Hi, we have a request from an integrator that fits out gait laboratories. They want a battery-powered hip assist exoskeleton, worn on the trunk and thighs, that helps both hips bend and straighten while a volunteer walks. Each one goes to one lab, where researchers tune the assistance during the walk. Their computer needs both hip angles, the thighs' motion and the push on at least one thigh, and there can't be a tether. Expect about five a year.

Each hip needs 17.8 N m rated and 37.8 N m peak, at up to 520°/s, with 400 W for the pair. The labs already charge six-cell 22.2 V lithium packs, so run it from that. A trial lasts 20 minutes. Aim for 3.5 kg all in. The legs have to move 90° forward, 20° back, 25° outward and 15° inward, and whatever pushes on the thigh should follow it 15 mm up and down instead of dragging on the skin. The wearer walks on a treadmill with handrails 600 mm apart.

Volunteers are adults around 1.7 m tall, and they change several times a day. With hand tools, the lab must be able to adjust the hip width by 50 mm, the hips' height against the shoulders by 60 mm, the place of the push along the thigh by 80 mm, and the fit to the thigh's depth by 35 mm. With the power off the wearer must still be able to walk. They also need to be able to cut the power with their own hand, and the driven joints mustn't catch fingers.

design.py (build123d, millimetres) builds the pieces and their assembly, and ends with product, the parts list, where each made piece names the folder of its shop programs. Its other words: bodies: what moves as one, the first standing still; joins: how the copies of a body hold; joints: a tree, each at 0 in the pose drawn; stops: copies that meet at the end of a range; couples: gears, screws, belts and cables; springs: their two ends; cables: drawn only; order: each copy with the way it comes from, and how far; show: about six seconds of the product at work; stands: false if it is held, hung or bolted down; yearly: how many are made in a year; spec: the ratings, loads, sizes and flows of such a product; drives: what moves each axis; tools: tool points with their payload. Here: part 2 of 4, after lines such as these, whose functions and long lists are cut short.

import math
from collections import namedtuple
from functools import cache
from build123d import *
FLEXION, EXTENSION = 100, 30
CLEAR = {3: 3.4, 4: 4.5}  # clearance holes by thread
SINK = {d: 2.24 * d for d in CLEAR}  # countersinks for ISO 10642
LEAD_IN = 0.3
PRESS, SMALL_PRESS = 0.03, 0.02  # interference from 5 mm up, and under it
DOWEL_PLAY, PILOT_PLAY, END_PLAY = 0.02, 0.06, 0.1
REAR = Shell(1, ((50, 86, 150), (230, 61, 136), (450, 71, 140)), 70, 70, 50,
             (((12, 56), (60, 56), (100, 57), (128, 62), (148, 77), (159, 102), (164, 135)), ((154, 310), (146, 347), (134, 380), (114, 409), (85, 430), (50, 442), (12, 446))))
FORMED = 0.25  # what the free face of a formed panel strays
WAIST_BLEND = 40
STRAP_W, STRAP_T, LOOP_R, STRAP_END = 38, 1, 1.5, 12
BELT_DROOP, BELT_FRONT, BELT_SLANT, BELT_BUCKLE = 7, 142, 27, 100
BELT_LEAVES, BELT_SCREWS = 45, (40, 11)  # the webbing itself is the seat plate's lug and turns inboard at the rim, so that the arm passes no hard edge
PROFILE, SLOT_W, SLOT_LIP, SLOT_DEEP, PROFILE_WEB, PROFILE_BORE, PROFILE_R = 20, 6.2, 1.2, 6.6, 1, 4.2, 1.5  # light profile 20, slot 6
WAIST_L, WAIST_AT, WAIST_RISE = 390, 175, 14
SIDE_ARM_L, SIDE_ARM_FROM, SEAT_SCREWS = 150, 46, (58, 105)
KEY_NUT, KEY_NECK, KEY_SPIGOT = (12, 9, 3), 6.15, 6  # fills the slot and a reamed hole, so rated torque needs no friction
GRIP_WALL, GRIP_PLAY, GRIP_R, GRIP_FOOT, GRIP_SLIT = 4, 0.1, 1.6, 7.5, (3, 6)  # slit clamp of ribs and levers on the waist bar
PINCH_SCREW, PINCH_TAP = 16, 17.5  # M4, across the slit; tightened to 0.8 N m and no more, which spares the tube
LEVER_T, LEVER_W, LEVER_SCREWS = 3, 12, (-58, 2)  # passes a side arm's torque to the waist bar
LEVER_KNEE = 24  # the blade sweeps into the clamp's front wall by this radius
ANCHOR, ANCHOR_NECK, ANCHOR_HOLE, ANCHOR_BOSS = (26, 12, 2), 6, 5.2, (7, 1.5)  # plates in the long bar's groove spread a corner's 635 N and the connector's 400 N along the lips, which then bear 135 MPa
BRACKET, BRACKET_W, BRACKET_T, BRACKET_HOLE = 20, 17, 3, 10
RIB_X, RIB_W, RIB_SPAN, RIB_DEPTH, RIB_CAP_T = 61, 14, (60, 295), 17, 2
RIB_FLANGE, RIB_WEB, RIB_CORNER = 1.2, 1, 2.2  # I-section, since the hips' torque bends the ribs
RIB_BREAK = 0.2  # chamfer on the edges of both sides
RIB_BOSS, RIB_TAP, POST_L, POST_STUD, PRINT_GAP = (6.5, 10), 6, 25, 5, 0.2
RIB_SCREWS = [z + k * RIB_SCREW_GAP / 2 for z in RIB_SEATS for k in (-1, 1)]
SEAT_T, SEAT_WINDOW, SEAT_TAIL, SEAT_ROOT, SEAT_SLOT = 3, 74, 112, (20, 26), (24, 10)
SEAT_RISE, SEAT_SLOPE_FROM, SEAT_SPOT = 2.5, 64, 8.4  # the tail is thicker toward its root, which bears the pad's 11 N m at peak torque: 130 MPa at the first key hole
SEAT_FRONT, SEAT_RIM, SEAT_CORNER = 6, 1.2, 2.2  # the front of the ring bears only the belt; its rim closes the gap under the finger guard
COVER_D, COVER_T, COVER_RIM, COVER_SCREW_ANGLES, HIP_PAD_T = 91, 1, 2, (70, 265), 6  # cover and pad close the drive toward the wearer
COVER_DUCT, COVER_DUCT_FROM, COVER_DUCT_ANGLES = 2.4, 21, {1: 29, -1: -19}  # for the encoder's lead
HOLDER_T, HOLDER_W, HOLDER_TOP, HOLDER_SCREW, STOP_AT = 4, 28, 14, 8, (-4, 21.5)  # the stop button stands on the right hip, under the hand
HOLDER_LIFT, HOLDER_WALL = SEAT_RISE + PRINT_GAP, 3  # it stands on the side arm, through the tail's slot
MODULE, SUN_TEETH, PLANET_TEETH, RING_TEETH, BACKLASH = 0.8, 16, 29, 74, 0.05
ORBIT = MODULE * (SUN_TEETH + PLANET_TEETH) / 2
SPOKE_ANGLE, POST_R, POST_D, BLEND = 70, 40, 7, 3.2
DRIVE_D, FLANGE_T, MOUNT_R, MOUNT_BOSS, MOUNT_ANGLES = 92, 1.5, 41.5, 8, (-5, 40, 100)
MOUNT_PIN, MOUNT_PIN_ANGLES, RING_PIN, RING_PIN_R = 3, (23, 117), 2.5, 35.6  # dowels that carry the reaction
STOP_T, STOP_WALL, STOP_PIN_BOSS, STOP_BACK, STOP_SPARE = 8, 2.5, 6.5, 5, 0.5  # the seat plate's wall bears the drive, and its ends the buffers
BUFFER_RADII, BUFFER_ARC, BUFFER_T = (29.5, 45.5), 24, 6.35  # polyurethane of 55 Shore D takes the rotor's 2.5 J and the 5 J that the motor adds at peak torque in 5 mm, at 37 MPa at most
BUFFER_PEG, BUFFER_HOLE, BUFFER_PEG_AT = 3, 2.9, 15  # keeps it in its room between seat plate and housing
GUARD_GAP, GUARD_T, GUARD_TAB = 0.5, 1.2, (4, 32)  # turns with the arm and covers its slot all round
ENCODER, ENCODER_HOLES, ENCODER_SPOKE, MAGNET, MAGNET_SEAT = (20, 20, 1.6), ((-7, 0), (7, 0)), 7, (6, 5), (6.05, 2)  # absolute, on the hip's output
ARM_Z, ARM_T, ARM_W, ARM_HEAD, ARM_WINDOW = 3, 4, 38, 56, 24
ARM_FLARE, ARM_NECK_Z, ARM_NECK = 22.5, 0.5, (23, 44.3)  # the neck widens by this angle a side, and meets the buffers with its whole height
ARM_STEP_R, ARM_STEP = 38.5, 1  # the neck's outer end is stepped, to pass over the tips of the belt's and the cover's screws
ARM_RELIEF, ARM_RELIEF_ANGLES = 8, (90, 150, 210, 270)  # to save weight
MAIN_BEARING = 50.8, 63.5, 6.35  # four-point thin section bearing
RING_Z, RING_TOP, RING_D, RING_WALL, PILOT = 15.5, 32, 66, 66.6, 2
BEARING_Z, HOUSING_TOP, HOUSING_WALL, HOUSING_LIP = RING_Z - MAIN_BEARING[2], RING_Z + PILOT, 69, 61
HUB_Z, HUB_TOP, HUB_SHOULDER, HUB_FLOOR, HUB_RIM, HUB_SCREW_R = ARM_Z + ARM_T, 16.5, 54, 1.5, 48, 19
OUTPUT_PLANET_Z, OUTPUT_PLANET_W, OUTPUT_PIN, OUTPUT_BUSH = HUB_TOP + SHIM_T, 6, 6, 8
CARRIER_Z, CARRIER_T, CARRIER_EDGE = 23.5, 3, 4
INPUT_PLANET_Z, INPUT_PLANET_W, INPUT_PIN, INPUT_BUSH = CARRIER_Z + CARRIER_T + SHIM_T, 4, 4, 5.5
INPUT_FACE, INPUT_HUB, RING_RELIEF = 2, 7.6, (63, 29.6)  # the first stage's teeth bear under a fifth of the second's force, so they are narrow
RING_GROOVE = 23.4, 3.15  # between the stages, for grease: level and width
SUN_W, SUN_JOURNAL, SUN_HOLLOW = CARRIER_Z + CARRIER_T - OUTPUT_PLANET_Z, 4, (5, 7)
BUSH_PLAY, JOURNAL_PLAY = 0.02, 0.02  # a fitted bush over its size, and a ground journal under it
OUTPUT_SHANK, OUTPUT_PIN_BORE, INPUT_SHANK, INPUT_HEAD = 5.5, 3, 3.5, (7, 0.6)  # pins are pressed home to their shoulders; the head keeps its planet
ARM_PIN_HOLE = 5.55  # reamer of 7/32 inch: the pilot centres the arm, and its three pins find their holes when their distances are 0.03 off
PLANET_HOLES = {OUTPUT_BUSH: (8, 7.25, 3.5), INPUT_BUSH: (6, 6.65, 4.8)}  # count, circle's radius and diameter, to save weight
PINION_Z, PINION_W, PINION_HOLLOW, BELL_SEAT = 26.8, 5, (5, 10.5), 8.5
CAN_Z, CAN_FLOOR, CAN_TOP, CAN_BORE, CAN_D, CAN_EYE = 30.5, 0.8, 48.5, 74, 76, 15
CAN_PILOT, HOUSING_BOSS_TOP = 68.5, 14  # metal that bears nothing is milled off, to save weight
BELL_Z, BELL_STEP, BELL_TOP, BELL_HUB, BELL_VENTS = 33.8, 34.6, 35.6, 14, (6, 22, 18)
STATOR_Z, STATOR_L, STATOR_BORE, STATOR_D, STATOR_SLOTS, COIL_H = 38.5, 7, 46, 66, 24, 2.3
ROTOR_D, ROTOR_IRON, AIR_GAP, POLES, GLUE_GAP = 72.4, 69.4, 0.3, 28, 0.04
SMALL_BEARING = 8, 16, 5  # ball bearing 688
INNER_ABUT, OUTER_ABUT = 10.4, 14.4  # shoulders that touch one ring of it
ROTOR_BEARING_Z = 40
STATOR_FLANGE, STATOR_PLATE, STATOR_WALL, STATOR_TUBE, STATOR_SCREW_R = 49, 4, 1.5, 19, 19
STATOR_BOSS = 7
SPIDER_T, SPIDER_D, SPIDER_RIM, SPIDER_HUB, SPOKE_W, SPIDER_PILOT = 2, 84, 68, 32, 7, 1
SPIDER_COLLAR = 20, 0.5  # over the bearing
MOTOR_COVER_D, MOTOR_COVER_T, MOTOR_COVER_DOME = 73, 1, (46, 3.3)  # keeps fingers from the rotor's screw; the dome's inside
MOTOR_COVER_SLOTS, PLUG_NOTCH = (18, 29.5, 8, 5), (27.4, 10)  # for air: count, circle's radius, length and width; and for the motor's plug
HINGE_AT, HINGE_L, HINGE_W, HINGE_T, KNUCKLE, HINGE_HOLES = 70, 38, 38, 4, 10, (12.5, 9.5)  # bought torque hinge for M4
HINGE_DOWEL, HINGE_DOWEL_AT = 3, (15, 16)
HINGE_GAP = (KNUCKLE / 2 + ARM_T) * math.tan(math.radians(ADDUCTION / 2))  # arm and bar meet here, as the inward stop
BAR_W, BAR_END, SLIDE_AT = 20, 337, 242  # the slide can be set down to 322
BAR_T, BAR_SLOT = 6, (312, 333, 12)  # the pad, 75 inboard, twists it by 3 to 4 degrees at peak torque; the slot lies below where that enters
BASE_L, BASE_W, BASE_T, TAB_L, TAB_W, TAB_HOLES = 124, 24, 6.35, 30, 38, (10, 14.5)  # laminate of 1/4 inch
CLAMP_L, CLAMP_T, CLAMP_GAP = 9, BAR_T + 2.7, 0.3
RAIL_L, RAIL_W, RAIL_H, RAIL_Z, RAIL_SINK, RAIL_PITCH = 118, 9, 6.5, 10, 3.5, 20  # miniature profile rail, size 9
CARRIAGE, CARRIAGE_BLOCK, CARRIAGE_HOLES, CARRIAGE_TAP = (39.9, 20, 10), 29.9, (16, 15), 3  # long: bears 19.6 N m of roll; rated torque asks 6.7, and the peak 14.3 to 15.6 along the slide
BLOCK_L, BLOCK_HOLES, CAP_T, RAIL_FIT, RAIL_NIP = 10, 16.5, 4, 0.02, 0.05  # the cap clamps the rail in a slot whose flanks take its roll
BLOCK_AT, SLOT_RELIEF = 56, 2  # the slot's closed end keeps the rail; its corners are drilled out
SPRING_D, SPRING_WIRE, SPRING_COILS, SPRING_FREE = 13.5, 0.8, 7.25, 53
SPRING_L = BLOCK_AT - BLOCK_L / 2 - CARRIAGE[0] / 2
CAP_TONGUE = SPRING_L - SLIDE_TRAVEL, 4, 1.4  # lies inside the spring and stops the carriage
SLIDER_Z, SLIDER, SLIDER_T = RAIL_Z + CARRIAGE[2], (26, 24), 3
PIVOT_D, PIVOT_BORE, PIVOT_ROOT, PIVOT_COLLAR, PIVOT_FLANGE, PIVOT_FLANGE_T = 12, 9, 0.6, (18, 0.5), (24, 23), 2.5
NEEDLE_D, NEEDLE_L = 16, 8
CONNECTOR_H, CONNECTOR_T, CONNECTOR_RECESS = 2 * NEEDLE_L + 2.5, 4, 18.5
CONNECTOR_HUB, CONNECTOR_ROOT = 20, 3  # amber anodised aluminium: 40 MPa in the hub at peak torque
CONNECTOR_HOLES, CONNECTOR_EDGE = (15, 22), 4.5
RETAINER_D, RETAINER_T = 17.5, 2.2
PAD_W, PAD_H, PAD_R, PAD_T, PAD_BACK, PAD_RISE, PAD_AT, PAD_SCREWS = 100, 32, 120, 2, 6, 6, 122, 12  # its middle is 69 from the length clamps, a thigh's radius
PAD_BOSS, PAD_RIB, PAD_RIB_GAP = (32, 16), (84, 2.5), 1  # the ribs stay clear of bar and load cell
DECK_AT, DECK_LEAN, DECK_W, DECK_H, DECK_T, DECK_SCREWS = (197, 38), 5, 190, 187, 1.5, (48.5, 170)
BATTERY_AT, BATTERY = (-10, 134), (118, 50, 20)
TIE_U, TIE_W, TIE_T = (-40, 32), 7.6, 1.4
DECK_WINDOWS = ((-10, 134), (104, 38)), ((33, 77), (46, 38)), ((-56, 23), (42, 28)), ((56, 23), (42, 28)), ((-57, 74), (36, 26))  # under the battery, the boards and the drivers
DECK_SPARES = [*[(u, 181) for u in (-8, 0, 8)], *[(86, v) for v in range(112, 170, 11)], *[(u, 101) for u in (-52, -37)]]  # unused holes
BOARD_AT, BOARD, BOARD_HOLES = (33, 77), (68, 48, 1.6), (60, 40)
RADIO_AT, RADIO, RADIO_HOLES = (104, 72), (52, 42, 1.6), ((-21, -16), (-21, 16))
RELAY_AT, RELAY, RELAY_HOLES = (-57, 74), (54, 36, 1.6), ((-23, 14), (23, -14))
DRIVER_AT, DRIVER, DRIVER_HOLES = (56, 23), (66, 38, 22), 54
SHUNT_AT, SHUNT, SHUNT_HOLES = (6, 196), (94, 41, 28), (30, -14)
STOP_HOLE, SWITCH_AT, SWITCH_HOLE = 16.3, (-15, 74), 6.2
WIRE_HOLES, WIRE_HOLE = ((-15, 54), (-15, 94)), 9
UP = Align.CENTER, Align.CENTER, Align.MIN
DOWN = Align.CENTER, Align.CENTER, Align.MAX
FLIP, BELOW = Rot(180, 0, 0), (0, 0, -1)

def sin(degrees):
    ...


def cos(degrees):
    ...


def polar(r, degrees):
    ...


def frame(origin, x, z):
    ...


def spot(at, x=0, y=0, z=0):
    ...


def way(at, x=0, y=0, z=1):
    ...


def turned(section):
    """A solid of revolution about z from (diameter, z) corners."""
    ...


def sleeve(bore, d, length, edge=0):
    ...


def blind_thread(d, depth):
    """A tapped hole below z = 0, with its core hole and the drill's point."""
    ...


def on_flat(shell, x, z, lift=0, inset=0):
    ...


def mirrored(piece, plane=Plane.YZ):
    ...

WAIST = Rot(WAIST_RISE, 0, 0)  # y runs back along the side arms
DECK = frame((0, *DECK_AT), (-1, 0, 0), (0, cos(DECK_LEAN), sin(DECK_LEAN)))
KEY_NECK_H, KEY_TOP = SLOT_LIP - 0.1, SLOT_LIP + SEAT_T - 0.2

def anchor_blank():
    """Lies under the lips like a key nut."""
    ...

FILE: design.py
def make_corner_anchor():
    blank = anchor_blank()
    with BuildPart() as anchor:
        add(blank)
        Cylinder(ANCHOR_HOLE / 2, PROFILE, mode=Mode.SUBTRACT)
        Box(ANCHOR_BOSS[0], PROFILE, KEY_NECK_H, align=UP, mode=Mode.SUBTRACT)
    return anchor.part


def make_anchor_nut():
    blank = anchor_blank()
    with BuildPart() as nut:
        add(blank)
        Cylinder(ANCHOR_BOSS[0] / 2, ANCHOR[2] + ANCHOR_BOSS[1], align=DOWN)
        Cylinder(3 / 2, PROFILE, mode=Mode.SUBTRACT)
    return nut.part


GRIP, GRIP_LOW = PROFILE / 2 + GRIP_WALL, -PROFILE / 2 - GRIP_FOOT  # a clamp's half width and its underside: x runs to the rear, y up
GRIP_OUTLINE = (-GRIP, -GRIP), (-GRIP / 2, GRIP_LOW), (GRIP, GRIP_LOW)
PINCH = frame((GRIP, GRIP_LOW + GRIP_FOOT / 2, 0), (0, 1, 0), (1, 0, 0))


def grip_window():
    with BuildSketch() as window:
        RectangleRounded(PROFILE + GRIP_PLAY, PROFILE + GRIP_PLAY, GRIP_R)
    return window.sketch


def grip_slit():
    with BuildSketch() as slit:
        with Locations((sum(GRIP_SLIT) / 2, PINCH.position.Y)):
            SlotOverall(GRIP_FOOT + 6, GRIP_SLIT[1] - GRIP_SLIT[0], rotation=90)
    return slit.sketch


def grip_cuts():
    """What a clamp loses: its window, its slit and its screw's holes."""
    window, slit, threaded = grip_window(), grip_slit(), blind_thread(4, PINCH_TAP)
    with BuildPart() as cuts:
        for opening in (window, slit):
            extrude(opening, amount=RIB_W, both=True)
        with Locations(PINCH):
            add(threaded)
            Cylinder(CLEAR[4] / 2, GRIP - GRIP_SLIT[1] + 1, align=DOWN)
    return cuts.part


LEVER_GUSSET = GRIP + LEVER_W - LEVER_T  # where the gussets run out on the blade


def lever_plan():
    tip, throat = LEVER_SCREWS[0] - 6, (-GRIP, PROFILE - 8)
    with BuildSketch() as plan:
        Polygon(*GRIP_OUTLINE, (GRIP, PROFILE + 6), (-GRIP, PROFILE + 8), (tip, PROFILE + 5.5), (tip, PROFILE - 5.5), throat, align=None)
        fillet(plan.vertices().sort_by_distance(throat)[1:].filter_by(lambda v: v.X < GRIP - 1 or v.Y > 0), 3.2)
        fillet(plan.vertices().sort_by_distance(throat)[0], LEVER_KNEE)
    return plan.sketch


def lever_boss():
    """The clamp, with its two walls run on as gussets."""
    outline = lever_plan()
    with BuildSketch() as plan:
        add(outline)
        with Locations((0, LEVER_GUSSET)):
            Rectangle(2 * GRIP, 4 * GRIP, align=(Align.CENTER, Align.MAX), mode=Mode.INTERSECT)
        with Locations((0, GRIP)):
            RectangleRounded(PROFILE, PROFILE, 3.2, align=(Align.CENTER, Align.MIN), mode=Mode.SUBTRACT)
    return plan.sketch


def make_torque_lever_right():
    """Its clamp grips the waist bar; its blade lies against the side arm, on z = 0."""
    blade, boss, cuts = lever_plan(), lever_boss(), grip_cuts()
    with BuildPart() as lever:
        extrude(boss, amount=LEVER_W, dir=(0, 0, 1))
        with BuildSketch(Plane.YZ):
            Polygon((GRIP, LEVER_W), (LEVER_GUSSET, LEVER_T), (LEVER_GUSSET, LEVER_W), align=None)
        extrude(amount=GRIP, both=True, mode=Mode.SUBTRACT)
        extrude(blade, amount=LEVER_T, dir=(0, 0, 1))
        with Locations((0, 0, LEVER_W / 2)):
            add(cuts, mode=Mode.SUBTRACT)
        with Locations(*[(x, PROFILE, LEVER_T) for x in LEVER_SCREWS]):
            Hole(KEY_SPIGOT / 2, LEVER_T)
    return lever.part


def make_torque_lever_left():
    return mirrored(make_torque_lever_right(), Plane.XY)


WAIST_BAR = WAIST * Pos(0, WAIST_AT, -PROFILE)
RIB = frame(WAIST_BAR.position, way(DECK, 0, 1, 0), (1, 0, 0))  # x runs up a rib, y toward the wearer
RIB_GRIP = Rot(0, 0, WAIST_RISE - DECK_LEAN - 90)


def rib_front(z):
    """On a rib's face toward the rear panel, in the rib's frame; z points out of it."""
    return RIB.inverse() * on_flat(REAR, 0, z, FORMED) * Rot(180, 0, 0)


def rib_back(v):
    """Likewise, toward the carrier."""
    return RIB.inverse() * DECK * Pos(0, v, -DECK_T - POST_L)


def rib_threads():
    return [rib_front(z) for z in RIB_SCREWS] + [rib_back(v) for v in DECK_SCREWS]


def rib_plan():
    flat = lambda at, *p: tuple(spot(at, *p))[:2]
    (waist, _, depth), (low, top) = REAR.rows[1], map(rib_front, RIB_SPAN)
    hollow, blend = flat(RIB.inverse(), 0, depth + FORMED, waist), 2 * WAIST_BLEND / math.radians(way(low).get_angle(way(top)))
    bends = [flat(low), flat(RIB_GRIP, -GRIP, GRIP / 2), flat(RIB_GRIP, GRIP, GRIP), flat(rib_back(DECK_SCREWS[0] - 8)), flat(rib_back(DECK_SCREWS[1] + 8))]
    foot = [flat(RIB_GRIP, *p) for p in GRIP_OUTLINE]
    with BuildSketch() as plan:
        Polygon(hollow, *bends[:2], *foot, *bends[2:], flat(top, 0, 0, -RIB_DEPTH), flat(top), align=None)
        for corners, radius in (([hollow], blend), (bends, 12), (foot[:2], 3.2)):
            fillet(plan.vertices().filter_by(lambda v: any(math.dist((v.X, v.Y), p) < 0.01 for p in corners)), radius)
    return plan.sketch


def rib_pocket(bosses=()):
    """Between the flanges, round the bosses of the threads."""
    outline = rib_plan()
    with BuildSketch() as plan:
        add(outline)
        offset(amount=-RIB_FLANGE)
        with Locations(RIB_GRIP):
            Rectangle(4 * GRIP, 2 * GRIP, mode=Mode.SUBTRACT)
            Rectangle(4 * GRIP, 2 * GRIP, align=(Align.CENTER, Align.MAX), mode=Mode.SUBTRACT)
        for at in bosses:
            with Locations(Pos(at.position.X, at.position.Y) * Rot(0, 0, math.degrees(math.atan2(way(at).Y, way(at).X)))):
                RectangleRounded(2 * RIB_BOSS[1], RIB_BOSS[0], 1.5, mode=Mode.SUBTRACT)
        offset(amount=-RIB_CORNER)
        offset(amount=RIB_CORNER)
    return plan.sketch


def make_back_rib():
    """An upright that is clamped to the waist bar, lies along the rear panel, and bears the carrier on two posts."""
    plan, cuts, threaded = rib_plan(), grip_cuts(), blind_thread(3, RIB_TAP)
    pockets = (rib_pocket(), RIB_BOSS[0] / 2), (rib_pocket(rib_threads()), RIB_WEB / 2)
    with BuildPart() as rib:
        extrude(plan, amount=RIB_W / 2, both=True)
        for side in (1, -1):
            for pocket, floor in pockets:
                with BuildSketch(Plane.XY.offset(side * floor)):
                    add(pocket)
                extrude(amount=RIB_W, dir=(0, 0, side), mode=Mode.SUBTRACT)
        with Locations(RIB_GRIP):
            add(cuts, mode=Mode.SUBTRACT)
        with Locations(*rib_threads()):
            add(threaded, mode=Mode.SUBTRACT)
        lower, *_, upper = rib.edges().group_by(Axis.Z)
        chamfer(lower + upper, RIB_BREAK)
    return rib.part


def make_rib_cap():
    with BuildPart() as cap:
        with BuildSketch():
            RectangleRounded(RIB_W, RIB_DEPTH, 1)
        extrude(amount=RIB_CAP_T)
        chamfer(cap.edges().group_by(Axis.Z)[-1], 0.6)
    return cap.part


def mount_holes():
    """Places and diameters of the drive's three screws and two dowels."""
    return [(polar(MOUNT_R, a), CLEAR[4]) for a in MOUNT_ANGLES] + [(polar(MOUNT_R, a), MOUNT_PIN + DOWEL_PLAY) for a in MOUNT_PIN_ANGLES]


KEY_HOLES, ENCODER_TAPS = [polar(r, WAIST_RISE) for r in SEAT_SCREWS], [polar(r, WAIST_RISE) for r, _ in ENCODER_HOLES]
STOP_FACES = {-1: 270 - FLEXION - STOP_SPARE - ARM_FLARE, 1: EXTENSION + STOP_SPARE + ARM_FLARE - 90}  # where the arm's flank meets each buffer
STOP_BACKS = {end: angle + end * BUFFER_ARC for end, angle in STOP_FACES.items()}
SEAT_NECK = DRIVE_D * sin(WAIST_RISE - STOP_BACKS[1])  # the tail's thick part begins at the wall's end
BUFFER_PEGS = [polar(sum(BUFFER_RADII) / 2, angle + end * BUFFER_PEG_AT) for end, angle in STOP_FACES.items()]
BELT_TAPS = [tuple(spot(Rot(0, 0, BELT_DROOP), -BELT_SCREWS[0], k * BELT_SCREWS[1]))[:2] for k in (-1, 1)]
COVER_TAPS = [polar(MOUNT_R - 1, a) for a in COVER_SCREW_ANGLES]


def sector(inner, outer, start, end):
    with BuildSketch() as plan:
        Circle(outer)
        Circle(inner, mode=Mode.SUBTRACT)
        Polygon((0, 0), *[polar(2 * outer, min(start, end) + abs(end - start) * k / 4) for k in range(5)], align=None, mode=Mode.INTERSECT)
    return plan.sketch


def seat_outline():
    r = DRIVE_D / 2
    with BuildSketch() as plan:
        Circle(r)
        with Locations(Rot(0, 0, WAIST_RISE)):
            Polygon((SEAT_ROOT[0], -SEAT_ROOT[1]), (SEAT_TAIL, -PROFILE / 2), (SEAT_TAIL, PROFILE / 2), SEAT_ROOT, align=None)
        fillet([v for v in plan.vertices() if math.hypot(v.X, v.Y) > r + 1], 5)
        fillet([v for v in plan.vertices() if abs(math.hypot(v.X, v.Y) - r) < 0.01], 12)
    return plan.sketch


def seat_windows():
    """The window round the encoder's spoke and the buffers' floors, and the tail's slot."""
    floors = [sector(BUFFER_RADII[0], DRIVE_D / 2, STOP_FACES[end], STOP_BACKS[end]) for end in (-1, 1)]
    wall, front = seat_wall(), sector(BUFFER_RADII[0], DRIVE_D / 2 - SEAT_FRONT, STOP_FACES[-1], 360 + STOP_FACES[1])
    with BuildSketch() as plan:
        Circle(SEAT_WINDOW / 2)
        add(front)
        with Locations(*BELT_TAPS, COVER_TAPS[1]):
            Circle(STOP_PIN_BOSS / 2, mode=Mode.SUBTRACT)
        with Locations(Rot(0, 0, WAIST_RISE) * Pos((SEAT_WINDOW / 2 + ENCODER_HOLES[0][0]) / 2, 0)):
            SlotCenterToCenter(SEAT_WINDOW / 2 - ENCODER_HOLES[0][0], ENCODER_SPOKE, mode=Mode.SUBTRACT)
        for kept in (*floors, wall):
            add(kept, mode=Mode.SUBTRACT)
        offset(amount=-SEAT_CORNER)
        offset(amount=SEAT_CORNER)
        with Locations(Rot(0, 0, WAIST_RISE) * Pos(sum(SEAT_SCREWS) / 2, 0)):
            SlotOverall(*SEAT_SLOT)
    return plan.sketch


def seat_wall():
    """What stands on the plate: the wall, with its bosses and the buffers' backs."""
    r = DRIVE_D / 2
    rear = sector(r - STOP_WALL, DRIVE_D, *STOP_BACKS.values())
    with BuildSketch() as plan:
        add(rear)
        for end, angle in STOP_BACKS.items():
            with Locations(Rot(0, 0, angle) * Pos(BUFFER_RADII[0], end * STOP_BACK / 2)):
                Rectangle(r, STOP_BACK, align=(Align.MIN, Align.CENTER))
        for angles, width in ((MOUNT_ANGLES, MOUNT_BOSS), (MOUNT_PIN_ANGLES, STOP_PIN_BOSS)):
            with Locations(*[Rot(0, 0, a) * Pos(MOUNT_R + 5, 0) for a in angles]):
                SlotCenterToCenter(10, width)
        offset(amount=SEAT_CORNER)
        offset(amount=-SEAT_CORNER)
        Circle(r, mode=Mode.INTERSECT)
    return plan.sketch


def seat_rim():
    return sector(DRIVE_D / 2 - SEAT_RIM, DRIVE_D / 2, STOP_FACES[-1] + STOP_SPARE, 360 + STOP_FACES[1] - STOP_SPARE)


def seat_tail():
    outline = seat_outline()
    with BuildSketch() as plan:
        add(outline)
        Circle(DRIVE_D / 2, mode=Mode.SUBTRACT)
        with Locations(Rot(0, 0, WAIST_RISE)):
            Rectangle(4 * SEAT_TAIL, SEAT_NECK, mode=Mode.INTERSECT)
    return plan.sketch


@cache
def make_seat_plate_left():
    """Its floor lies under z = 0; x runs to the rear, y up."""
    outline, windows, wall, rim, tail = seat_outline(), seat_windows(), seat_wall(), seat_rim(), seat_tail()
    with BuildPart() as plate:
        extrude(tail, amount=SEAT_RISE, dir=(0, 0, 1))
        with BuildSketch(Plane.XZ.rotated((0, 0, WAIST_RISE))):
            Polygon((SEAT_SLOPE_FROM, SEAT_RISE), (SEAT_TAIL, 0), (SEAT_TAIL, SEAT_RISE), align=None)
        extrude(amount=SEAT_NECK, both=True, mode=Mode.SUBTRACT)
        extrude(outline, amount=SEAT_T, dir=BELOW)
        extrude(windows, amount=SEAT_T, both=True, mode=Mode.SUBTRACT)
        extrude(wall, amount=STOP_T, dir=(0, 0, 1))
        extrude(rim, amount=SEAT_RISE, dir=(0, 0, 1))
        with Locations(*BUFFER_PEGS):
            Cylinder(BUFFER_PEG / 2, BUFFER_T, align=UP)
        with Locations(*[(*at, SEAT_RISE) for at in KEY_HOLES]):
            CounterBoreHole(KEY_SPIGOT / 2, SEAT_SPOT / 2, SEAT_RISE)
        for at, d in mount_holes() + [(at, 3) for at in ENCODER_TAPS + BELT_TAPS + COVER_TAPS]:
            with Locations(at):
                Cylinder(d / 2, 4 * STOP_T, mode=Mode.SUBTRACT)
    return plate.part


def make_seat_plate_right():
    return mirrored(make_seat_plate_left(), Plane.XZ)


def cover_plan():
    """Round, with a flat where the belt leaves toward -x."""
    with BuildSketch() as plan:
        Circle(COVER_D / 2)
        with Locations((1 - BELT_LEAVES, 0)):
            Rectangle(COVER_D, COVER_D, align=(Align.MAX, Align.CENTER), mode=Mode.SUBTRACT)
    return plan.sketch


COVER_Z = -SEAT_T - STRAP_T - COVER_T


def hip_cover(duct_angle):
    """Stands on its rim and on the encoder's spoke, and clamps the belt's end."""
    plan, face = Rot(0, 0, BELT_DROOP) * cover_plan(), Plane.XY.offset(-SEAT_T)
    with BuildPart() as cover:
        with BuildSketch(face):
            add(plan)
        extrude(amount=-STRAP_T - COVER_T)
        with BuildSketch(face):
            Circle(COVER_D / 2 - COVER_RIM)
            with Locations(Rot(0, 0, BELT_DROOP)):
                Rectangle(COVER_D, STRAP_W + 1, align=(Align.MAX, Align.CENTER))
            with Locations((0, 0), *COVER_TAPS):
                Circle(ENCODER_SPOKE / 2, mode=Mode.SUBTRACT)
            with Locations(*[polar(MOUNT_R, a) for a in MOUNT_ANGLES]):
                Circle(MOUNT_BOSS / 2 + PRINT_GAP + COVER_T, mode=Mode.SUBTRACT)
        extrude(amount=-STRAP_T, mode=Mode.SUBTRACT)
        for wall, mode in ((COVER_T, Mode.ADD), (0, Mode.SUBTRACT)):
            with BuildSketch(face):
                with Locations(Rot(0, 0, duct_angle) * Pos(COVER_DUCT_FROM - wall, 0)):
                    Rectangle(COVER_D, COVER_DUCT + 2 * wall, align=(Align.MIN, Align.CENTER))
                add(plan, mode=Mode.INTERSECT)
            extrude(amount=-COVER_DUCT - wall, mode=mode)
        with BuildSketch(face):  # round the heads of the drive's screws
            with Locations(*[Rot(0, 0, a) * Pos(MOUNT_R + 5, 0) for a in MOUNT_ANGLES]):
                SlotCenterToCenter(10, MOUNT_BOSS + 2 * PRINT_GAP)
        extrude(amount=-STRAP_T - COVER_T, mode=Mode.SUBTRACT)
        with Locations(*BELT_TAPS, *COVER_TAPS):
            Cylinder(CLEAR[3] / 2, 4 * STOP_T, mode=Mode.SUBTRACT)
    return cover.part


def make_hip_cover_left():
    return hip_cover(COVER_DUCT_ANGLES[1])


def make_hip_cover_right():
    return mirrored(hip_cover(COVER_DUCT_ANGLES[-1]), Plane.XZ)


def make_hip_pad():
    plan = cover_plan()
    with BuildPart() as pad:
        extrude(plan, amount=HIP_PAD_T)
    return pad.part


def make_button_holder():
    """Its boss sits in the seat plate's slot, and its shelf bears the stop button; y is up, z outward."""
    (u, out), under, face = STOP_AT, HOLDER_TOP - SEAT_T, HOLDER_LIFT + HOLDER_WALL
    with BuildPart() as holder:
        with BuildSketch(Plane.XY.offset(-SEAT_T)):
            SlotOverall(SEAT_SLOT[0] - 2 * PRINT_GAP, SEAT_SLOT[1] - 2 * PRINT_GAP)
        extrude(amount=SEAT_T + HOLDER_LIFT)
        with BuildSketch(Plane.XY.offset(HOLDER_LIFT)):
            with Locations((u - HOLDER_W / 2, HOLDER_TOP)):
                RectangleRounded(HOLDER_W + 4, HOLDER_TOP + SEAT_SLOT[1] / 2 + 2, 2, align=(Align.MIN, Align.MAX))
        extrude(amount=HOLDER_WALL)
        with BuildSketch(Plane.XZ.offset(-under)):
            with Locations((u, HOLDER_LIFT)):
                RectangleRounded(HOLDER_W, out + 12 - HOLDER_LIFT, 2, align=(Align.CENTER, Align.MIN))
            with Locations((u, out)):
                Circle(STOP_HOLE / 2, mode=Mode.SUBTRACT)
        extrude(amount=-SEAT_T)
        with BuildSketch(*[Plane.YZ.offset(u + end * (HOLDER_W / 2 - 1)) for end in (-1, 1)]):
            Polygon((under, face), (under, out + 8), (under - 6, face), align=None)
        extrude(amount=1, both=True)
        with Locations((HOLDER_SCREW, 0, face)):
            CounterBoreHole(CLEAR[4] / 2, MOUNT_BOSS / 2 + PRINT_GAP, face - HOLDER_T)
    return holder.part


# ======== Hip drive


def flanks(teeth, inner, outer, thinner, steps=2):
    """For each involute tooth its two flanks, as points from the radius inner to outer and back."""
    pitch = MODULE * teeth / 2
    base = pitch * cos(20)
    involute = lambda r: math.sqrt(max(r / base, 1) ** 2 - 1) - math.acos(min(base / r, 1))
    half = lambda r: math.degrees(math.pi / 2 / teeth - thinner / 2 / pitch + involute(pitch) - involute(r))
    radii = [max(inner, base) + (outer - max(inner, base)) * k / steps for k in range(steps + 1)]
    radii = [inner] * (inner < base) + radii
    return [[[polar(r, 360 * k / teeth + side * half(r)) for r in radii[::-side]] for side in (-1, 1)] for k in range(teeth)]


def toothed(teeth, inner, outer, thinner):
    outline, edges = flanks(teeth, inner, outer, thinner), []
    for k, (rise, fall) in enumerate(outline):
        edges += [Edge.make_line(*rise[:2])] * (len(rise) > 3) + [Edge.make_three_point_arc(*rise[-3:]), Edge.make_three_point_arc(rise[-1], polar(outer, 360 * k / teeth), fall[0]), Edge.make_three_point_arc(*fall[:3])]
        edges += [Edge.make_line(*fall[-2:])] * (len(fall) > 3) + [Edge.make_line(fall[-1], outline[(k + 1) % teeth][0][0])]
    return Face(Wire(edges))


def tip(teeth):
    return MODULE * (teeth + 2)


def spur(teeth):
    return toothed(teeth, MODULE * (teeth / 2 - 1.25), tip(teeth) / 2, BACKLASH)


RING_GAPS = RING_TEETH, MODULE * (RING_TEETH / 2 - 0.9), MODULE * (RING_TEETH / 2 + 1.25), -BACKLASH
SPLINE_GAPS = SUN_TEETH, MODULE * (SUN_TEETH / 2 - 0.75), tip(SUN_TEETH) / 2 + 0.1, BACKLASH - 2 * GLUE_GAP
THIRDS = 0, 120, 240


def wheel(teeth, width, bore):
    with BuildPart() as gear:
        extrude(spur(teeth), amount=width)
        Hole(bore / 2)
        count, r, d = PLANET_HOLES[bore]
        with PolarLocations(r, count):
            Hole(d / 2)
    return gear.part


def make_output_planet():
    return wheel(PLANET_TEETH, OUTPUT_PLANET_W, OUTPUT_BUSH)

def make_input_planet():
    teeth, hub = wheel(PLANET_TEETH, INPUT_FACE, INPUT_BUSH), sleeve(INPUT_BUSH, INPUT_HUB, INPUT_PLANET_W)
    with BuildPart() as gear:
        add(teeth)
        add(hub)
    return gear.part


INPUT_JOURNAL, OUTPUT_JOURNAL = INPUT_PIN - JOURNAL_PLAY, OUTPUT_PIN - JOURNAL_PLAY
SUN_SECTION = [(0, -SUN_JOURNAL), (INPUT_JOURNAL - 2 * LEAD_IN, -SUN_JOURNAL), (INPUT_JOURNAL, LEAD_IN - SUN_JOURNAL), (INPUT_JOURNAL, 0), (0, 0)]


def make_output_sun():
    """One piece with the journal on which it runs in the output hub."""
    d, depth = SUN_HOLLOW
    journal, hollow = turned(SUN_SECTION), turned([(0, SUN_W), (d, SUN_W), (d, SUN_W - depth + 0.3 * d), (0, SUN_W - depth)])
    with BuildPart() as sun:
        extrude(spur(SUN_TEETH), amount=SUN_W)
        add(journal)
        add(hollow, mode=Mode.SUBTRACT)
    return sun.part


INPUT_PIN_TOP, OUTPUT_PIN_TOP = INPUT_PLANET_Z + INPUT_PLANET_W + END_PLAY, OUTPUT_PLANET_Z + OUTPUT_PLANET_W
OUTPUT_PIN_FLOOR = OUTPUT_PIN_TOP - 2.5  # its bore is blind, which keeps the gear room shut
INPUT_PIN_SECTION = [(0, CARRIER_Z), (INPUT_SHANK - 2 * LEAD_IN, CARRIER_Z), (INPUT_SHANK, CARRIER_Z + LEAD_IN), (INPUT_SHANK, CARRIER_Z + CARRIER_T), (INPUT_JOURNAL, CARRIER_Z + CARRIER_T), (INPUT_JOURNAL, INPUT_PIN_TOP),
                     (INPUT_HEAD[0], INPUT_PIN_TOP), (INPUT_HEAD[0], INPUT_PIN_TOP + INPUT_HEAD[1]), (0, INPUT_PIN_TOP + INPUT_HEAD[1])]
OUTPUT_PIN_SECTION = [(OUTPUT_PIN_BORE, ARM_Z), (OUTPUT_SHANK - 2 * LEAD_IN, ARM_Z), (OUTPUT_SHANK, ARM_Z + LEAD_IN), (OUTPUT_SHANK, HUB_TOP), (OUTPUT_JOURNAL, HUB_TOP), (OUTPUT_JOURNAL, OUTPUT_PIN_TOP - LEAD_IN),
                      (OUTPUT_JOURNAL - 2 * LEAD_IN, OUTPUT_PIN_TOP), (0, OUTPUT_PIN_TOP), (0, OUTPUT_PIN_FLOOR + 0.3 * OUTPUT_PIN_BORE), (OUTPUT_PIN_BORE, OUTPUT_PIN_FLOOR)]


def make_input_pin():
    return turned(INPUT_PIN_SECTION)


def make_output_pin():
    return turned(OUTPUT_PIN_SECTION)


def lobed(d):
    """A round wall with a lobe for each of the three through screws."""
    with BuildSketch() as plan:
        Circle(d / 2)
        with PolarLocations(POST_R - 5, 3):
            SlotCenterToCenter(10, POST_D)
        offset(amount=BLEND)
        offset(amount=-BLEND)
    return plan.sketch


def make_ring_gear():
    lobes = lobed(RING_WALL)
    with BuildPart() as ring:
        with BuildSketch(Plane.XY.offset(HOUSING_TOP)):
            add(lobes)
        extrude(amount=CAN_Z - HOUSING_TOP)
        with Locations((0, 0, RING_Z)):
            add(sleeve(40, RING_D - PILOT_PLAY, RING_TOP - RING_Z, LEAD_IN))
        extrude(toothed(*RING_GAPS), amount=RING_TOP + 1, mode=Mode.SUBTRACT)
        for z, width in ((RING_RELIEF[1], RING_TOP), RING_GROOVE):
            with Locations((0, 0, z)):
                Cylinder(RING_RELIEF[0] / 2, width, align=UP, mode=Mode.SUBTRACT)
        with PolarLocations(POST_R, 3):
            Hole(CLEAR[3] / 2, 2 * RING_TOP)
        with Locations((RING_PIN_R, 0)):
            Hole((RING_PIN + DOWEL_PLAY) / 2, 2 * RING_TOP)
    return ring.part


def seat(d, z, down=True):
    """The corners of a lead-in at the mouth of a bore."""
    return [(d + 2 * LEAD_IN, z), (d, z - LEAD_IN)] if down else [(d, z + LEAD_IN), (d + 2 * LEAD_IN, z)]


HOUSING_SECTION = [(HOUSING_LIP, STOP_T), (DRIVE_D, STOP_T), (DRIVE_D, HOUSING_TOP), *seat(RING_D, HOUSING_TOP), (RING_D, RING_Z - 0.1), *seat(MAIN_BEARING[1], RING_Z - 0.1), (MAIN_BEARING[1], BEARING_Z), (HOUSING_LIP, BEARING_Z)]
BOSS_ANGLES = sorted({side * (a - SPOKE_ANGLE) for a in MOUNT_ANGLES for side in (1, -1)})  # one housing serves both sides
HOUSING_TAPS = [(polar(POST_R, a), 3) for a in THIRDS] + [(polar(MOUNT_R, a), 4) for a in BOSS_ANGLES]
HOUSING_PINS = [polar(MOUNT_R, a - SPOKE_ANGLE) for a in MOUNT_PIN_ANGLES]


def housing_bosses(angles=BOSS_ANGLES):
    with BuildSketch() as plan:
        Circle(HOUSING_WALL / 2)
        with PolarLocations(POST_R - 5, 3):
            SlotCenterToCenter(10, POST_D)
        for a in angles:
            with Locations(Rot(0, 0, a) * Pos(MOUNT_R - 5, 0)):
                SlotCenterToCenter(10, MOUNT_BOSS)
        fillet([v for v in plan.vertices() if abs(math.hypot(v.X, v.Y) - HOUSING_WALL / 2) < 0.01], BLEND)
    return plan.sketch


def make_bearing_housing():
    blank, tiers = turned(HOUSING_SECTION), {STOP_T + FLANGE_T: housing_bosses(), HOUSING_BOSS_TOP: housing_bosses(())}
    with BuildPart() as housing:
        add(blank)
        for z, bosses in tiers.items():
            with BuildSketch(Plane.XY.offset(z)):
                Circle(DRIVE_D)
                add(bosses, mode=Mode.SUBTRACT)
            extrude(amount=HOUSING_TOP, mode=Mode.SUBTRACT)
        for at, d in HOUSING_TAPS:
            with Locations(at):
                Hole(d / 2, 2 * HOUSING_TOP)
        for d, points in ((MOUNT_PIN, HOUSING_PINS), (RING_PIN, [(RING_PIN_R, 0)])):
            with Locations(*points):
                Hole((d + DOWEL_PLAY) / 2, 2 * HOUSING_TOP)
    return housing.part


def make_buffer():
    """About the hip's axis; the arm meets its face on y = 0."""
    block = sector(*BUFFER_RADII, 0, BUFFER_ARC)
    with BuildPart() as buffer:
        with BuildSketch() as plan:
            add(block)
            fillet(plan.vertices(), 0.8)
            with Locations(polar(sum(BUFFER_RADII) / 2, BUFFER_PEG_AT)):
                Circle(BUFFER_HOLE / 2, mode=Mode.SUBTRACT)
        extrude(amount=BUFFER_T)
    return buffer.part


def make_finger_guard():
    inside, (length, width) = DRIVE_D / 2 + GUARD_GAP, GUARD_TAB
    with BuildPart() as guard:
        with BuildSketch(Plane.XY.offset(SEAT_RISE + GUARD_GAP)):
            Circle(inside + GUARD_T)
        extrude(amount=STOP_T + FLANGE_T - SEAT_RISE - GUARD_GAP)
        Box(DRIVE_D, ARM_W + 2 * PRINT_GAP, HUB_Z, align=(Align.MIN, Align.CENTER, Align.MIN), mode=Mode.SUBTRACT)
        with BuildSketch(Plane.XY.offset(HUB_Z)):  # lies on the arm
            RectangleRounded(inside + length, width, 2, align=(Align.MIN, Align.CENTER))
        extrude(amount=STOP_T + FLANGE_T - HUB_Z)
        Cylinder(inside, 4 * STOP_T, mode=Mode.SUBTRACT)
    return guard.part


HUB_SECTION = [(0, HUB_Z), (MAIN_BEARING[0] - 2 * LEAD_IN, HUB_Z), (MAIN_BEARING[0], HUB_Z + LEAD_IN), (MAIN_BEARING[0], RING_Z), (HUB_SHOULDER, RING_Z), (HUB_SHOULDER, HUB_TOP), (0, HUB_TOP)]


def hub_pocket():
    with BuildSketch() as plan:
        Circle(HUB_RIM / 2)
        with PolarLocations(ORBIT + 5, 3):
            SlotCenterToCenter(10, OUTPUT_SHANK + 5, mode=Mode.SUBTRACT)
        with PolarLocations(HUB_SCREW_R + 5, 3, 60):
            SlotCenterToCenter(10, MOUNT_BOSS, mode=Mode.SUBTRACT)
        fillet([v for v in plan.vertices() if abs(math.hypot(v.X, v.Y) - HUB_RIM / 2) < 0.01], 2.2)
        Circle(INPUT_BUSH / 2 + 2, mode=Mode.SUBTRACT)
    return plan.sketch


def make_output_hub():
    blank, pocket = turned(HUB_SECTION), hub_pocket()
    with BuildPart() as hub:
        add(blank)
        extrude(pocket, amount=HUB_TOP - HUB_FLOOR, dir=(0, 0, 1), mode=Mode.SUBTRACT)
        Hole(INPUT_BUSH / 2, 2 * HUB_TOP)
        Cylinder(MAGNET_SEAT[0] / 2, HUB_Z + MAGNET_SEAT[1], align=UP, mode=Mode.SUBTRACT)
        with PolarLocations(ORBIT, 3):
            Hole((OUTPUT_SHANK - PRESS) / 2, 2 * HUB_TOP)
        with PolarLocations(HUB_SCREW_R, 3, 60):
            Hole(4 / 2, 2 * HUB_TOP)
    return hub.part


def hinge_holes(side, at=HINGE_HOLES):
    return [(HINGE_AT + side * at[0], y) for y in (-at[1], at[1])]


def hinge_dowels(side):
    return hinge_holes(side, HINGE_DOWEL_AT)


def arm_plan():
    end, shoulder = HINGE_AT - HINGE_GAP, ARM_W / 2 * cos(ARM_FLARE) / sin(ARM_FLARE)
    with BuildSketch() as plan:
        Polygon((0, 0), (shoulder, -ARM_W / 2), (end, -ARM_W / 2), (end, ARM_W / 2), (shoulder, ARM_W / 2), align=None)
        Circle(ARM_HEAD / 2)
        fillet(plan.vertices().filter_by(lambda v: v.X > 1), SEAT_CORNER)
        Circle(ARM_WINDOW / 2, mode=Mode.SUBTRACT)
    return plan.sketch


def arm_neck(reach=ARM_NECK[1]):
    outline = arm_plan()
    with BuildSketch() as plan:
        add(outline)
        with Locations((ARM_NECK[0], 0)):
            Rectangle(DRIVE_D, DRIVE_D, align=(Align.MIN, Align.CENTER), mode=Mode.INTERSECT)
        Circle(reach, mode=Mode.INTERSECT)
    return plan.sketch


def make_output_arm():
    plan, neck, root = arm_plan(), arm_neck(), arm_neck(ARM_STEP_R)
    with BuildPart() as arm:
        with BuildSketch(Plane.XY.offset(ARM_Z)):
            add(plan)
        extrude(amount=ARM_T)
        with BuildSketch(Plane.XY.offset(ARM_NECK_Z + ARM_STEP)):
            add(neck)
        extrude(amount=ARM_Z - ARM_NECK_Z - ARM_STEP)
        with BuildSketch(Plane.XY.offset(ARM_NECK_Z)):
            add(root)
        extrude(amount=ARM_STEP)
        with BuildSketch(Plane.XY.offset(HUB_Z)):  # centres on the hub and clamps the bearing's inner ring
            Circle(HUB_SHOULDER / 2)
            Circle(MAIN_BEARING[0] / 2 + 0.03, mode=Mode.SUBTRACT)
        extrude(amount=BEARING_Z - HUB_Z)
        with PolarLocations(ORBIT, 3):
            Hole(ARM_PIN_HOLE / 2, 2 * HUB_TOP)
        with PolarLocations(HUB_SCREW_R, 3, 60):
            Hole(CLEAR[4] / 2, 2 * HUB_TOP)
        with Locations(*[polar(HUB_SCREW_R, a) for a in ARM_RELIEF_ANGLES]):
            Hole(ARM_RELIEF / 2, 2 * HUB_TOP)
        with Locations(*hinge_holes(-1)):
            Hole(4 / 2, 2 * HUB_TOP)
        with Locations(*hinge_dowels(-1)):
            Hole((HINGE_DOWEL + DOWEL_PLAY) / 2, 2 * HUB_TOP)
    return arm.part


def carrier_plan():
    with BuildSketch() as plan:
        RegularPolygon(ORBIT, 3)
        offset(amount=CARRIER_EDGE)
    return plan.sketch


def make_planet_carrier():
    plan = carrier_plan()
    with BuildPart() as carrier:
        extrude(plan, amount=CARRIER_T)
        extrude(toothed(*SPLINE_GAPS), amount=CARRIER_T, mode=Mode.SUBTRACT)
        with PolarLocations(ORBIT, 3):
            Hole((INPUT_SHANK - SMALL_PRESS) / 2)
    return carrier.part


ROTOR_BEARING_TOP = ROTOR_BEARING_Z + 2 * SMALL_BEARING[2]
SHAFT_TOP, SHAFT_TAP = ROTOR_BEARING_TOP - 0.1, 8
SHAFT_SECTION = [(0, PINION_Z + PINION_W), (BELL_SEAT + PRESS, PINION_Z + PINION_W), (BELL_SEAT + PRESS, ROTOR_BEARING_Z - 1), (SMALL_BEARING[0], ROTOR_BEARING_Z - 0.5),
                 (SMALL_BEARING[0], SHAFT_TOP - LEAD_IN), (SMALL_BEARING[0] - 2 * LEAD_IN, SHAFT_TOP), (4, SHAFT_TOP), (4, SHAFT_TOP - SHAFT_TAP), (3.3, SHAFT_TOP - SHAFT_TAP), (3.3, SHAFT_TOP - SHAFT_TAP - 2), (0, SHAFT_TOP - SHAFT_TAP - 3)]


def make_rotor_shaft():
    d, depth = PINION_HOLLOW
    journal, hollow = turned(SHAFT_SECTION), turned([(0, PINION_Z), (d, PINION_Z), (d, PINION_Z + depth - 0.3 * d), (0, PINION_Z + depth)])
    with BuildPart() as shaft:
        with BuildSketch(Plane.XY.offset(PINION_Z)):
            add(spur(SUN_TEETH))
        extrude(amount=PINION_W)
        add(journal)
        add(hollow, mode=Mode.SUBTRACT)
    return shaft.part


BELL_SECTION = [*seat(BELL_SEAT, PINION_Z + PINION_W, False), (BELL_HUB, PINION_Z + PINION_W), (BELL_HUB, BELL_Z), (ROTOR_D, BELL_Z), (ROTOR_D, BELL_STEP), (ROTOR_IRON - GLUE_GAP, BELL_STEP), (ROTOR_IRON - GLUE_GAP, BELL_TOP),
                (BELL_HUB, BELL_TOP), (BELL_HUB, STATOR_Z), (INNER_ABUT, STATOR_Z), (INNER_ABUT, ROTOR_BEARING_Z), (BELL_SEAT, ROTOR_BEARING_Z)]


def make_rotor_bell():
    blank = turned(BELL_SECTION)
    with BuildPart() as bell:
        add(blank)
        with PolarLocations(BELL_VENTS[1], BELL_VENTS[0]):
            Hole(BELL_VENTS[2] / 2, 2 * BELL_TOP)
    return bell.part


def can_section(d):
    floor = RING_TOP + CAN_FLOOR
    return [(CAN_EYE, RING_TOP), (RING_D, RING_TOP), *seat(RING_D, CAN_Z, False), (d, CAN_Z), (d, CAN_TOP), *seat(CAN_BORE, CAN_TOP), (CAN_BORE, floor), (CAN_EYE, floor)]


def make_motor_can():
    blank, lobes, pilot = turned(can_section(DRIVE_D)), lobed(CAN_D), lobed(CAN_PILOT)
    with BuildPart() as can:
        add(blank)
        extrude(lobes, amount=2 * CAN_TOP, mode=Mode.INTERSECT)
        with BuildSketch():
            Circle(DRIVE_D)
            add(pilot, mode=Mode.SUBTRACT)
        extrude(amount=RING_TOP, mode=Mode.SUBTRACT)
        with PolarLocations(POST_R, 3):
            Hole(CLEAR[3] / 2, 2 * CAN_TOP)
    return can.part


STATOR_HUB_SECTION = [(OUTER_ABUT, ROTOR_BEARING_Z - 1), (STATOR_BORE - GLUE_GAP - 2 * LEAD_IN, ROTOR_BEARING_Z - 1), (STATOR_BORE - GLUE_GAP, ROTOR_BEARING_Z - 1 + LEAD_IN), (STATOR_BORE - GLUE_GAP, STATOR_Z + STATOR_L),
                      (STATOR_FLANGE, STATOR_Z + STATOR_L), (STATOR_FLANGE, CAN_TOP), *seat(SMALL_BEARING[1], CAN_TOP), (SMALL_BEARING[1], ROTOR_BEARING_Z), (OUTER_ABUT, ROTOR_BEARING_Z)]


def stator_pocket():
    rim = STATOR_BORE / 2 - STATOR_WALL - LEAD_IN
    with BuildSketch() as plan:
        Circle(rim)
        with PolarLocations(STATOR_SCREW_R + 3.5, 3):
            SlotCenterToCenter(10, STATOR_BOSS, mode=Mode.SUBTRACT)
        fillet([v for v in plan.vertices() if abs(math.hypot(v.X, v.Y) - rim) < 0.01], 2.2)
        Circle(STATOR_TUBE / 2 + LEAD_IN, mode=Mode.SUBTRACT)
    return plan.sketch


def make_stator_hub():
    blank, pocket = turned(STATOR_HUB_SECTION), stator_pocket()
    with BuildPart() as hub:
        add(blank)
        with BuildSketch():
            Circle(STATOR_BORE / 2 - STATOR_WALL)
            Circle(STATOR_TUBE / 2, mode=Mode.SUBTRACT)
        extrude(amount=CAN_TOP - STATOR_PLATE, mode=Mode.SUBTRACT)
        extrude(pocket, amount=CAN_TOP - STATOR_WALL, dir=(0, 0, 1), mode=Mode.SUBTRACT)
        with PolarLocations(STATOR_SCREW_R, 3):
            Hole(3 / 2, 2 * CAN_TOP)
    return hub.part


def spider_plan():
    with BuildSketch() as windows:
        Circle(SPIDER_RIM / 2)
        Circle(SPIDER_HUB / 2, mode=Mode.SUBTRACT)
        with PolarLocations(POST_R / 2, 3):
            Rectangle(POST_R, SPOKE_W, mode=Mode.SUBTRACT)
        fillet(windows.vertices(), 2.5)
    rim = lobed(SPIDER_D)
    with BuildSketch() as plan:
        add(rim)
        add(windows.sketch, mode=Mode.SUBTRACT)
    return plan.sketch


def make_motor_spider():
    plan = spider_plan()
    with BuildPart() as spider:
        with BuildSketch(Plane.XY.offset(CAN_TOP)):
            add(plan)
        extrude(amount=SPIDER_T)
        with Locations((0, 0, CAN_TOP + SPIDER_T)):
            Cylinder(SPIDER_COLLAR[0] / 2, SPIDER_COLLAR[1], align=UP)
        with BuildSketch(Plane.XY.offset(CAN_TOP)):  # pilot in the can
            Circle(CAN_BORE / 2 - 0.02)
            Circle(CAN_BORE / 2 - 1.5, mode=Mode.SUBTRACT)
        extrude(amount=-SPIDER_PILOT)
        Cylinder(SMALL_BEARING[1] / 2, ROTOR_BEARING_TOP, align=UP, mode=Mode.SUBTRACT)
        Hole(OUTER_ABUT / 2, 2 * CAN_TOP)
        for r in (STATOR_SCREW_R, POST_R):
            with PolarLocations(r, 3):
                Hole(CLEAR[3] / 2, 2 * CAN_TOP)
    return spider.part


def make_motor_cover():
    """Glued to the spider, over the rotor's screw; it is open to the rim at the motor's plug."""
    base, t, (dome, high), (count, r, length, width) = CAN_TOP + SPIDER_T, MOTOR_COVER_T, MOTOR_COVER_DOME, MOTOR_COVER_SLOTS
    blank = turned([(0, base + high), (dome, base + high), (dome, base), (MOTOR_COVER_D, base), (MOTOR_COVER_D, base + t), (dome + 2 * t, base + t), (dome + 2 * t, base + high + t), (0, base + high + t)])
    with BuildPart() as cover:
        add(blank)
        with BuildSketch(Plane.XY.offset(base)):
            with PolarLocations(r, count):
                SlotOverall(length, width)
            with Locations(Rot(0, 0, HALL_ANGLE) * Pos(PLUG_NOTCH[0], 0)):
                Rectangle(POST_R, PLUG_NOTCH[1], align=(Align.MIN, Align.CENTER))
        extrude(amount=2 * t, both=True, mode=Mode.SUBTRACT)
    return cover.part


# ======== Leg


def make_thigh_bar():
    top, shoulder = HINGE_AT + HINGE_GAP, HINGE_AT + HINGE_L / 2
    side = [(top, ARM_W / 2), (shoulder, ARM_W / 2), (shoulder + 3, BAR_W / 2), (BAR_END, BAR_W / 2)]
    with BuildPart() as bar:
        with BuildSketch() as plan:
            Polygon(*[(x, -y) for x, y in side], *side[::-1], align=None)
            fillet(plan.vertices().filter_by(lambda v: abs(v.X - shoulder - 3) > 0.1), 2)
            fillet(plan.vertices().filter_by(lambda v: abs(v.X - shoulder - 3) < 0.1), 6)
            with Locations(*hinge_holes(1)):
                Circle(4 / 2, mode=Mode.SUBTRACT)
            with Locations(*hinge_dowels(1)):
                Circle((HINGE_DOWEL + DOWEL_PLAY) / 2, mode=Mode.SUBTRACT)
            with Locations((sum(BAR_SLOT[:2]) / 2, 0)):
                SlotOverall(BAR_SLOT[1] - BAR_SLOT[0], BAR_SLOT[2], mode=Mode.SUBTRACT)
        extrude(amount=BAR_T)
    return bar.part


def grid(dx, dy):
    return [(x * dx, y * dy) for x in (-1, 1) for y in (-1, 1)]


TAB_SPARES = [(0, -TAB_HOLES[1]), (0, TAB_HOLES[1])]


def base_plan():
    with BuildSketch() as plan:
        Rectangle(BASE_L, BASE_W)
        Rectangle(TAB_L, TAB_W)
        fillet(plan.vertices(), 3.2)
    return plan.sketch


def make_slide_base():
    plan = base_plan()
    with BuildPart() as base:
        extrude(plan, amount=BASE_T)
        with Locations(*[(x, y, BASE_T) for x, y in grid(*TAB_HOLES)]):
            CounterSinkHole(CLEAR[3] / 2, SINK[3] / 2, counter_sink_angle=90)
        with Locations(*TAB_SPARES):
            Hole(CLEAR[3] / 2)
        with Locations(*grid(BLOCK_AT, BLOCK_HOLES / 2)):
            Hole(3 / 2)
    return base.part


def make_length_clamp():
    """Two of them grip the thigh bar against the slide's base, anywhere along it."""
    with BuildPart() as clamp:
        with BuildSketch():
            RectangleRounded(CLAMP_L, TAB_W, 3.2)
        extrude(amount=-CLAMP_T)
        Box(CLAMP_L, BAR_W + 0.2, BAR_T - CLAMP_GAP, align=DOWN, mode=Mode.SUBTRACT)
        with Locations(*TAB_SPARES):
            Hole(3 / 2)
    return clamp.part


BLOCK_H = RAIL_Z + RAIL_H - RAIL_NIP - BASE_T
BLOCK_SCREWS, BLOCK_CLEAR = [(0, -BLOCK_HOLES / 2), (0, BLOCK_HOLES / 2)], 3.2
SLOT_END = BLOCK_AT - RAIL_L / 2 - RAIL_FIT
SLOT_CORNERS = [(SLOT_END + SLOT_RELIEF / 4, side * (RAIL_W / 2 - SLOT_RELIEF / 4)) for side in (-1, 1)]


def make_end_block():
    with BuildPart() as block:
        with BuildSketch():
            RectangleRounded(BLOCK_L, BASE_W, 1)
            with Locations(*BLOCK_SCREWS):
                Circle(BLOCK_CLEAR / 2, mode=Mode.SUBTRACT)
        extrude(amount=BLOCK_H)
        with BuildSketch(Plane.XY.offset(RAIL_Z - BASE_T)):
            with Locations((SLOT_END, 0)):
                Rectangle(BLOCK_L, RAIL_W + RAIL_FIT, align=(Align.MIN, Align.CENTER))
        extrude(amount=BLOCK_H, mode=Mode.SUBTRACT)
        with Locations(*SLOT_CORNERS):
            Hole(SLOT_RELIEF / 2)
    return block.part


def cap_plan():
    length, width, _ = CAP_TONGUE
    with BuildSketch() as plan:
        RectangleRounded(BLOCK_L, BASE_W, 1)
        Rectangle(BLOCK_L / 2 + length, width, align=(Align.MIN, Align.CENTER))
        fillet(plan.vertices().filter_by(lambda v: abs(v.Y) < width and v.X < BLOCK_L), 1.1)
    return plan.sketch


def make_rail_cap():
    plan = cap_plan()
    with BuildPart() as cap:
        extrude(plan, amount=CAP_T)
        with Locations((BLOCK_L / 2, 0, CAP_TONGUE[2])):
            Box(BASE_W, BASE_W, CAP_T, align=(Align.MIN, Align.CENTER, Align.MIN), mode=Mode.SUBTRACT)
        with Locations(*BLOCK_SCREWS):
            Hole(CLEAR[3] / 2)
    return cap.part


def make_return_spring():
    return sleeve(SPRING_D - 2 * SPRING_WIRE, SPRING_D, SPRING_L)


CARRIAGE_SCREWS = grid(CARRIAGE_HOLES[0] / 2, CARRIAGE_HOLES[1] / 2)


def make_slider_plate():
    with BuildPart() as plate:
        with BuildSketch():
            RectangleRounded(*SLIDER, 2)
            with Locations(*CARRIAGE_SCREWS):
                Circle(CLEAR[3] / 2, mode=Mode.SUBTRACT)
        extrude(amount=SLIDER_T)
    return plate.part


PIVOT_SHOULDER = PIVOT_FLANGE_T + PIVOT_COLLAR[1]
PIVOT_TOP, PIVOT_FLOOR = PIVOT_SHOULDER + 2 * NEEDLE_L + END_PLAY, 4
PIVOT_HOLLOW = PIVOT_TOP - PIVOT_FLOOR - 0.18 * PIVOT_BORE  # to the drill's cone


def pivot_flange():
    with BuildSketch() as plan:
        RectangleRounded(*PIVOT_FLANGE, 4)
    return plan.sketch


def make_pivot_shaft():
    flange, hollow = pivot_flange(), turned([(0, 0), (PIVOT_BORE, 0), (PIVOT_BORE, PIVOT_HOLLOW), (0, PIVOT_TOP - PIVOT_FLOOR)])
    with BuildPart() as shaft:
        Cylinder(PIVOT_COLLAR[0] / 2, PIVOT_SHOULDER, align=UP)
        Cylinder(PIVOT_D / 2, PIVOT_TOP, align=UP)
        root, end = shaft.edges().filter_by(GeomType.CIRCLE).filter_by(lambda e: e.radius < PIVOT_D / 2 + 0.1).sort_by(Axis.Z)
        chamfer(end, LEAD_IN)
        fillet(root, PIVOT_ROOT)
        extrude(flange, amount=PIVOT_FLANGE_T)
        add(hollow, mode=Mode.SUBTRACT)
        Hole(3 / 2)
        with Locations(*[(x, y, PIVOT_SHOULDER) for x, y in CARRIAGE_SCREWS]):
            CounterSinkHole(CLEAR[3] / 2, SINK[3] / 2 + PIVOT_COLLAR[1], PIVOT_SHOULDER, 90)
    return shaft.part


def make_pivot_retainer():
    with BuildPart() as retainer:
        Cylinder(RETAINER_D / 2, RETAINER_T, align=UP)
        with Locations((0, 0, RETAINER_T)):
            CounterSinkHole(CLEAR[3] / 2, SINK[3] / 2, counter_sink_angle=90)
    return retainer.part


CONNECTOR_CORNERS = [(CONNECTOR_HOLES[0], 0), (0, CONNECTOR_HOLES[1]), (-CONNECTOR_HOLES[0], 0), (0, -CONNECTOR_HOLES[1])]


def connector_plan():
    with BuildSketch() as plan:
        Polygon(*CONNECTOR_CORNERS, align=None)
        offset(amount=CONNECTOR_EDGE)
    return plan.sketch


def make_connector():
    plan = connector_plan()
    with BuildPart() as connector:
        Cylinder(CONNECTOR_HUB / 2, CONNECTOR_H, align=UP)
        with BuildSketch(Plane.XY.offset(CONNECTOR_H)):
            add(plan)
        extrude(amount=-CONNECTOR_T)
        fillet(connector.edges().filter_by(GeomType.CIRCLE).filter_by(lambda e: abs(e.radius - CONNECTOR_HUB / 2) < 0.01).sort_by(Axis.Z)[-1], CONNECTOR_ROOT)
        with Locations((0, 0, CONNECTOR_H)):
            CounterBoreHole((NEEDLE_D - PRESS) / 2, CONNECTOR_RECESS / 2, CONNECTOR_H - 2 * NEEDLE_L)
        with Locations(*CONNECTOR_CORNERS):
            Hole(CLEAR[3] / 2)
    return connector.part


def make_thigh_pad():
    """Its back lies on z = 0, y is up."""
    with BuildPart() as pad:
        with BuildSketch():
            with Locations((0, PAD_RISE)):
                RectangleRounded(PAD_W, PAD_H, 5)
        extrude(amount=30)
        with Locations(Pos(0, 0, PAD_BACK + PAD_R) * Rot(90, 0, 0)):
            Cylinder(PAD_R + PAD_T, 2 * PAD_H, mode=Mode.INTERSECT)
        with BuildSketch():
            with Locations((0, PAD_RISE / 3)):
                RectangleRounded(*PAD_BOSS, 1)
        extrude(amount=2 * PAD_BACK)
        with BuildSketch(*[Plane.XZ.offset(edge * (PAD_BOSS[1] - PAD_RIB[1]) / 2 - PAD_RISE / 3) for edge in (-1, 1)]):
            Polygon((-PAD_RIB[0] / 4, PAD_RIB_GAP), (PAD_RIB[0] / 4, PAD_RIB_GAP), (PAD_RIB[0] / 2, 2 * PAD_BACK), (-PAD_RIB[0] / 2, 2 * PAD_BACK), align=None)
        extrude(amount=PAD_RIB[1] / 2, both=True)
        with Locations(Pos(0, 0, PAD_BACK + PAD_R) * Rot(90, 0, 0)):
            Cylinder(PAD_R, 2 * PAD_H, mode=Mode.SUBTRACT)
        with Locations((-PAD_SCREWS, 0, 2 * PAD_BACK), (PAD_SCREWS, 0, 2 * PAD_BACK)):
            CounterBoreHole(CLEAR[3] / 2, 3.3, 2 * PAD_BACK - BRACKET_T)
    return pad.part


# ======== Electronics

shifted = lambda at, points: [(at[0] + u, at[1] + v) for u, v in points]
BOARD_SCREWS = grid(BOARD_HOLES[0] / 2, BOARD_HOLES[1] / 2)
STANDOFFS = shifted(BOARD_AT, BOARD_SCREWS) + shifted(RADIO_AT, RADIO_HOLES) + shifted(RELAY_AT, RELAY_HOLES)
DRIVER_TAPS, SHUNT_TAPS = [(-DRIVER_HOLES / 2, 0), (DRIVER_HOLES / 2, 0)], [(side * SHUNT_HOLES[0], SHUNT_HOLES[1]) for side in (-1, 1)]
DRIVER_SCREWS = [p for side in (-1, 1) for p in shifted((side * DRIVER_AT[0], DRIVER_AT[1]), DRIVER_TAPS)]
DECK_FIXINGS = [(u, v) for u in (-RIB_X, RIB_X) for v in DECK_SCREWS]
DECK_HOLES = [(p, CLEAR[3]) for p in STANDOFFS + DRIVER_SCREWS + shifted(SHUNT_AT, SHUNT_TAPS) + DECK_FIXINGS + DECK_SPARES] + [(SWITCH_AT, SWITCH_HOLE)] + [(p, WIRE_HOLE) for p in WIRE_HOLES]
TIE_SLOTS = [(u, BATTERY_AT[1] + side * (BATTERY[1] / 2 + 1)) for u in TIE_U for side in (-1, 1)]


def deck_plan():
    with BuildSketch() as plan:
        RectangleRounded(DECK_W, DECK_H, 3, align=(Align.CENTER, Align.MIN))
        with Locations(*TIE_SLOTS):
            SlotCenterToCenter(TIE_W + 1, 3.4, mode=Mode.SUBTRACT)
        for at, size in DECK_WINDOWS:
            with Locations(at):
                RectangleRounded(*size, 6, mode=Mode.SUBTRACT)
    return plan.sketch
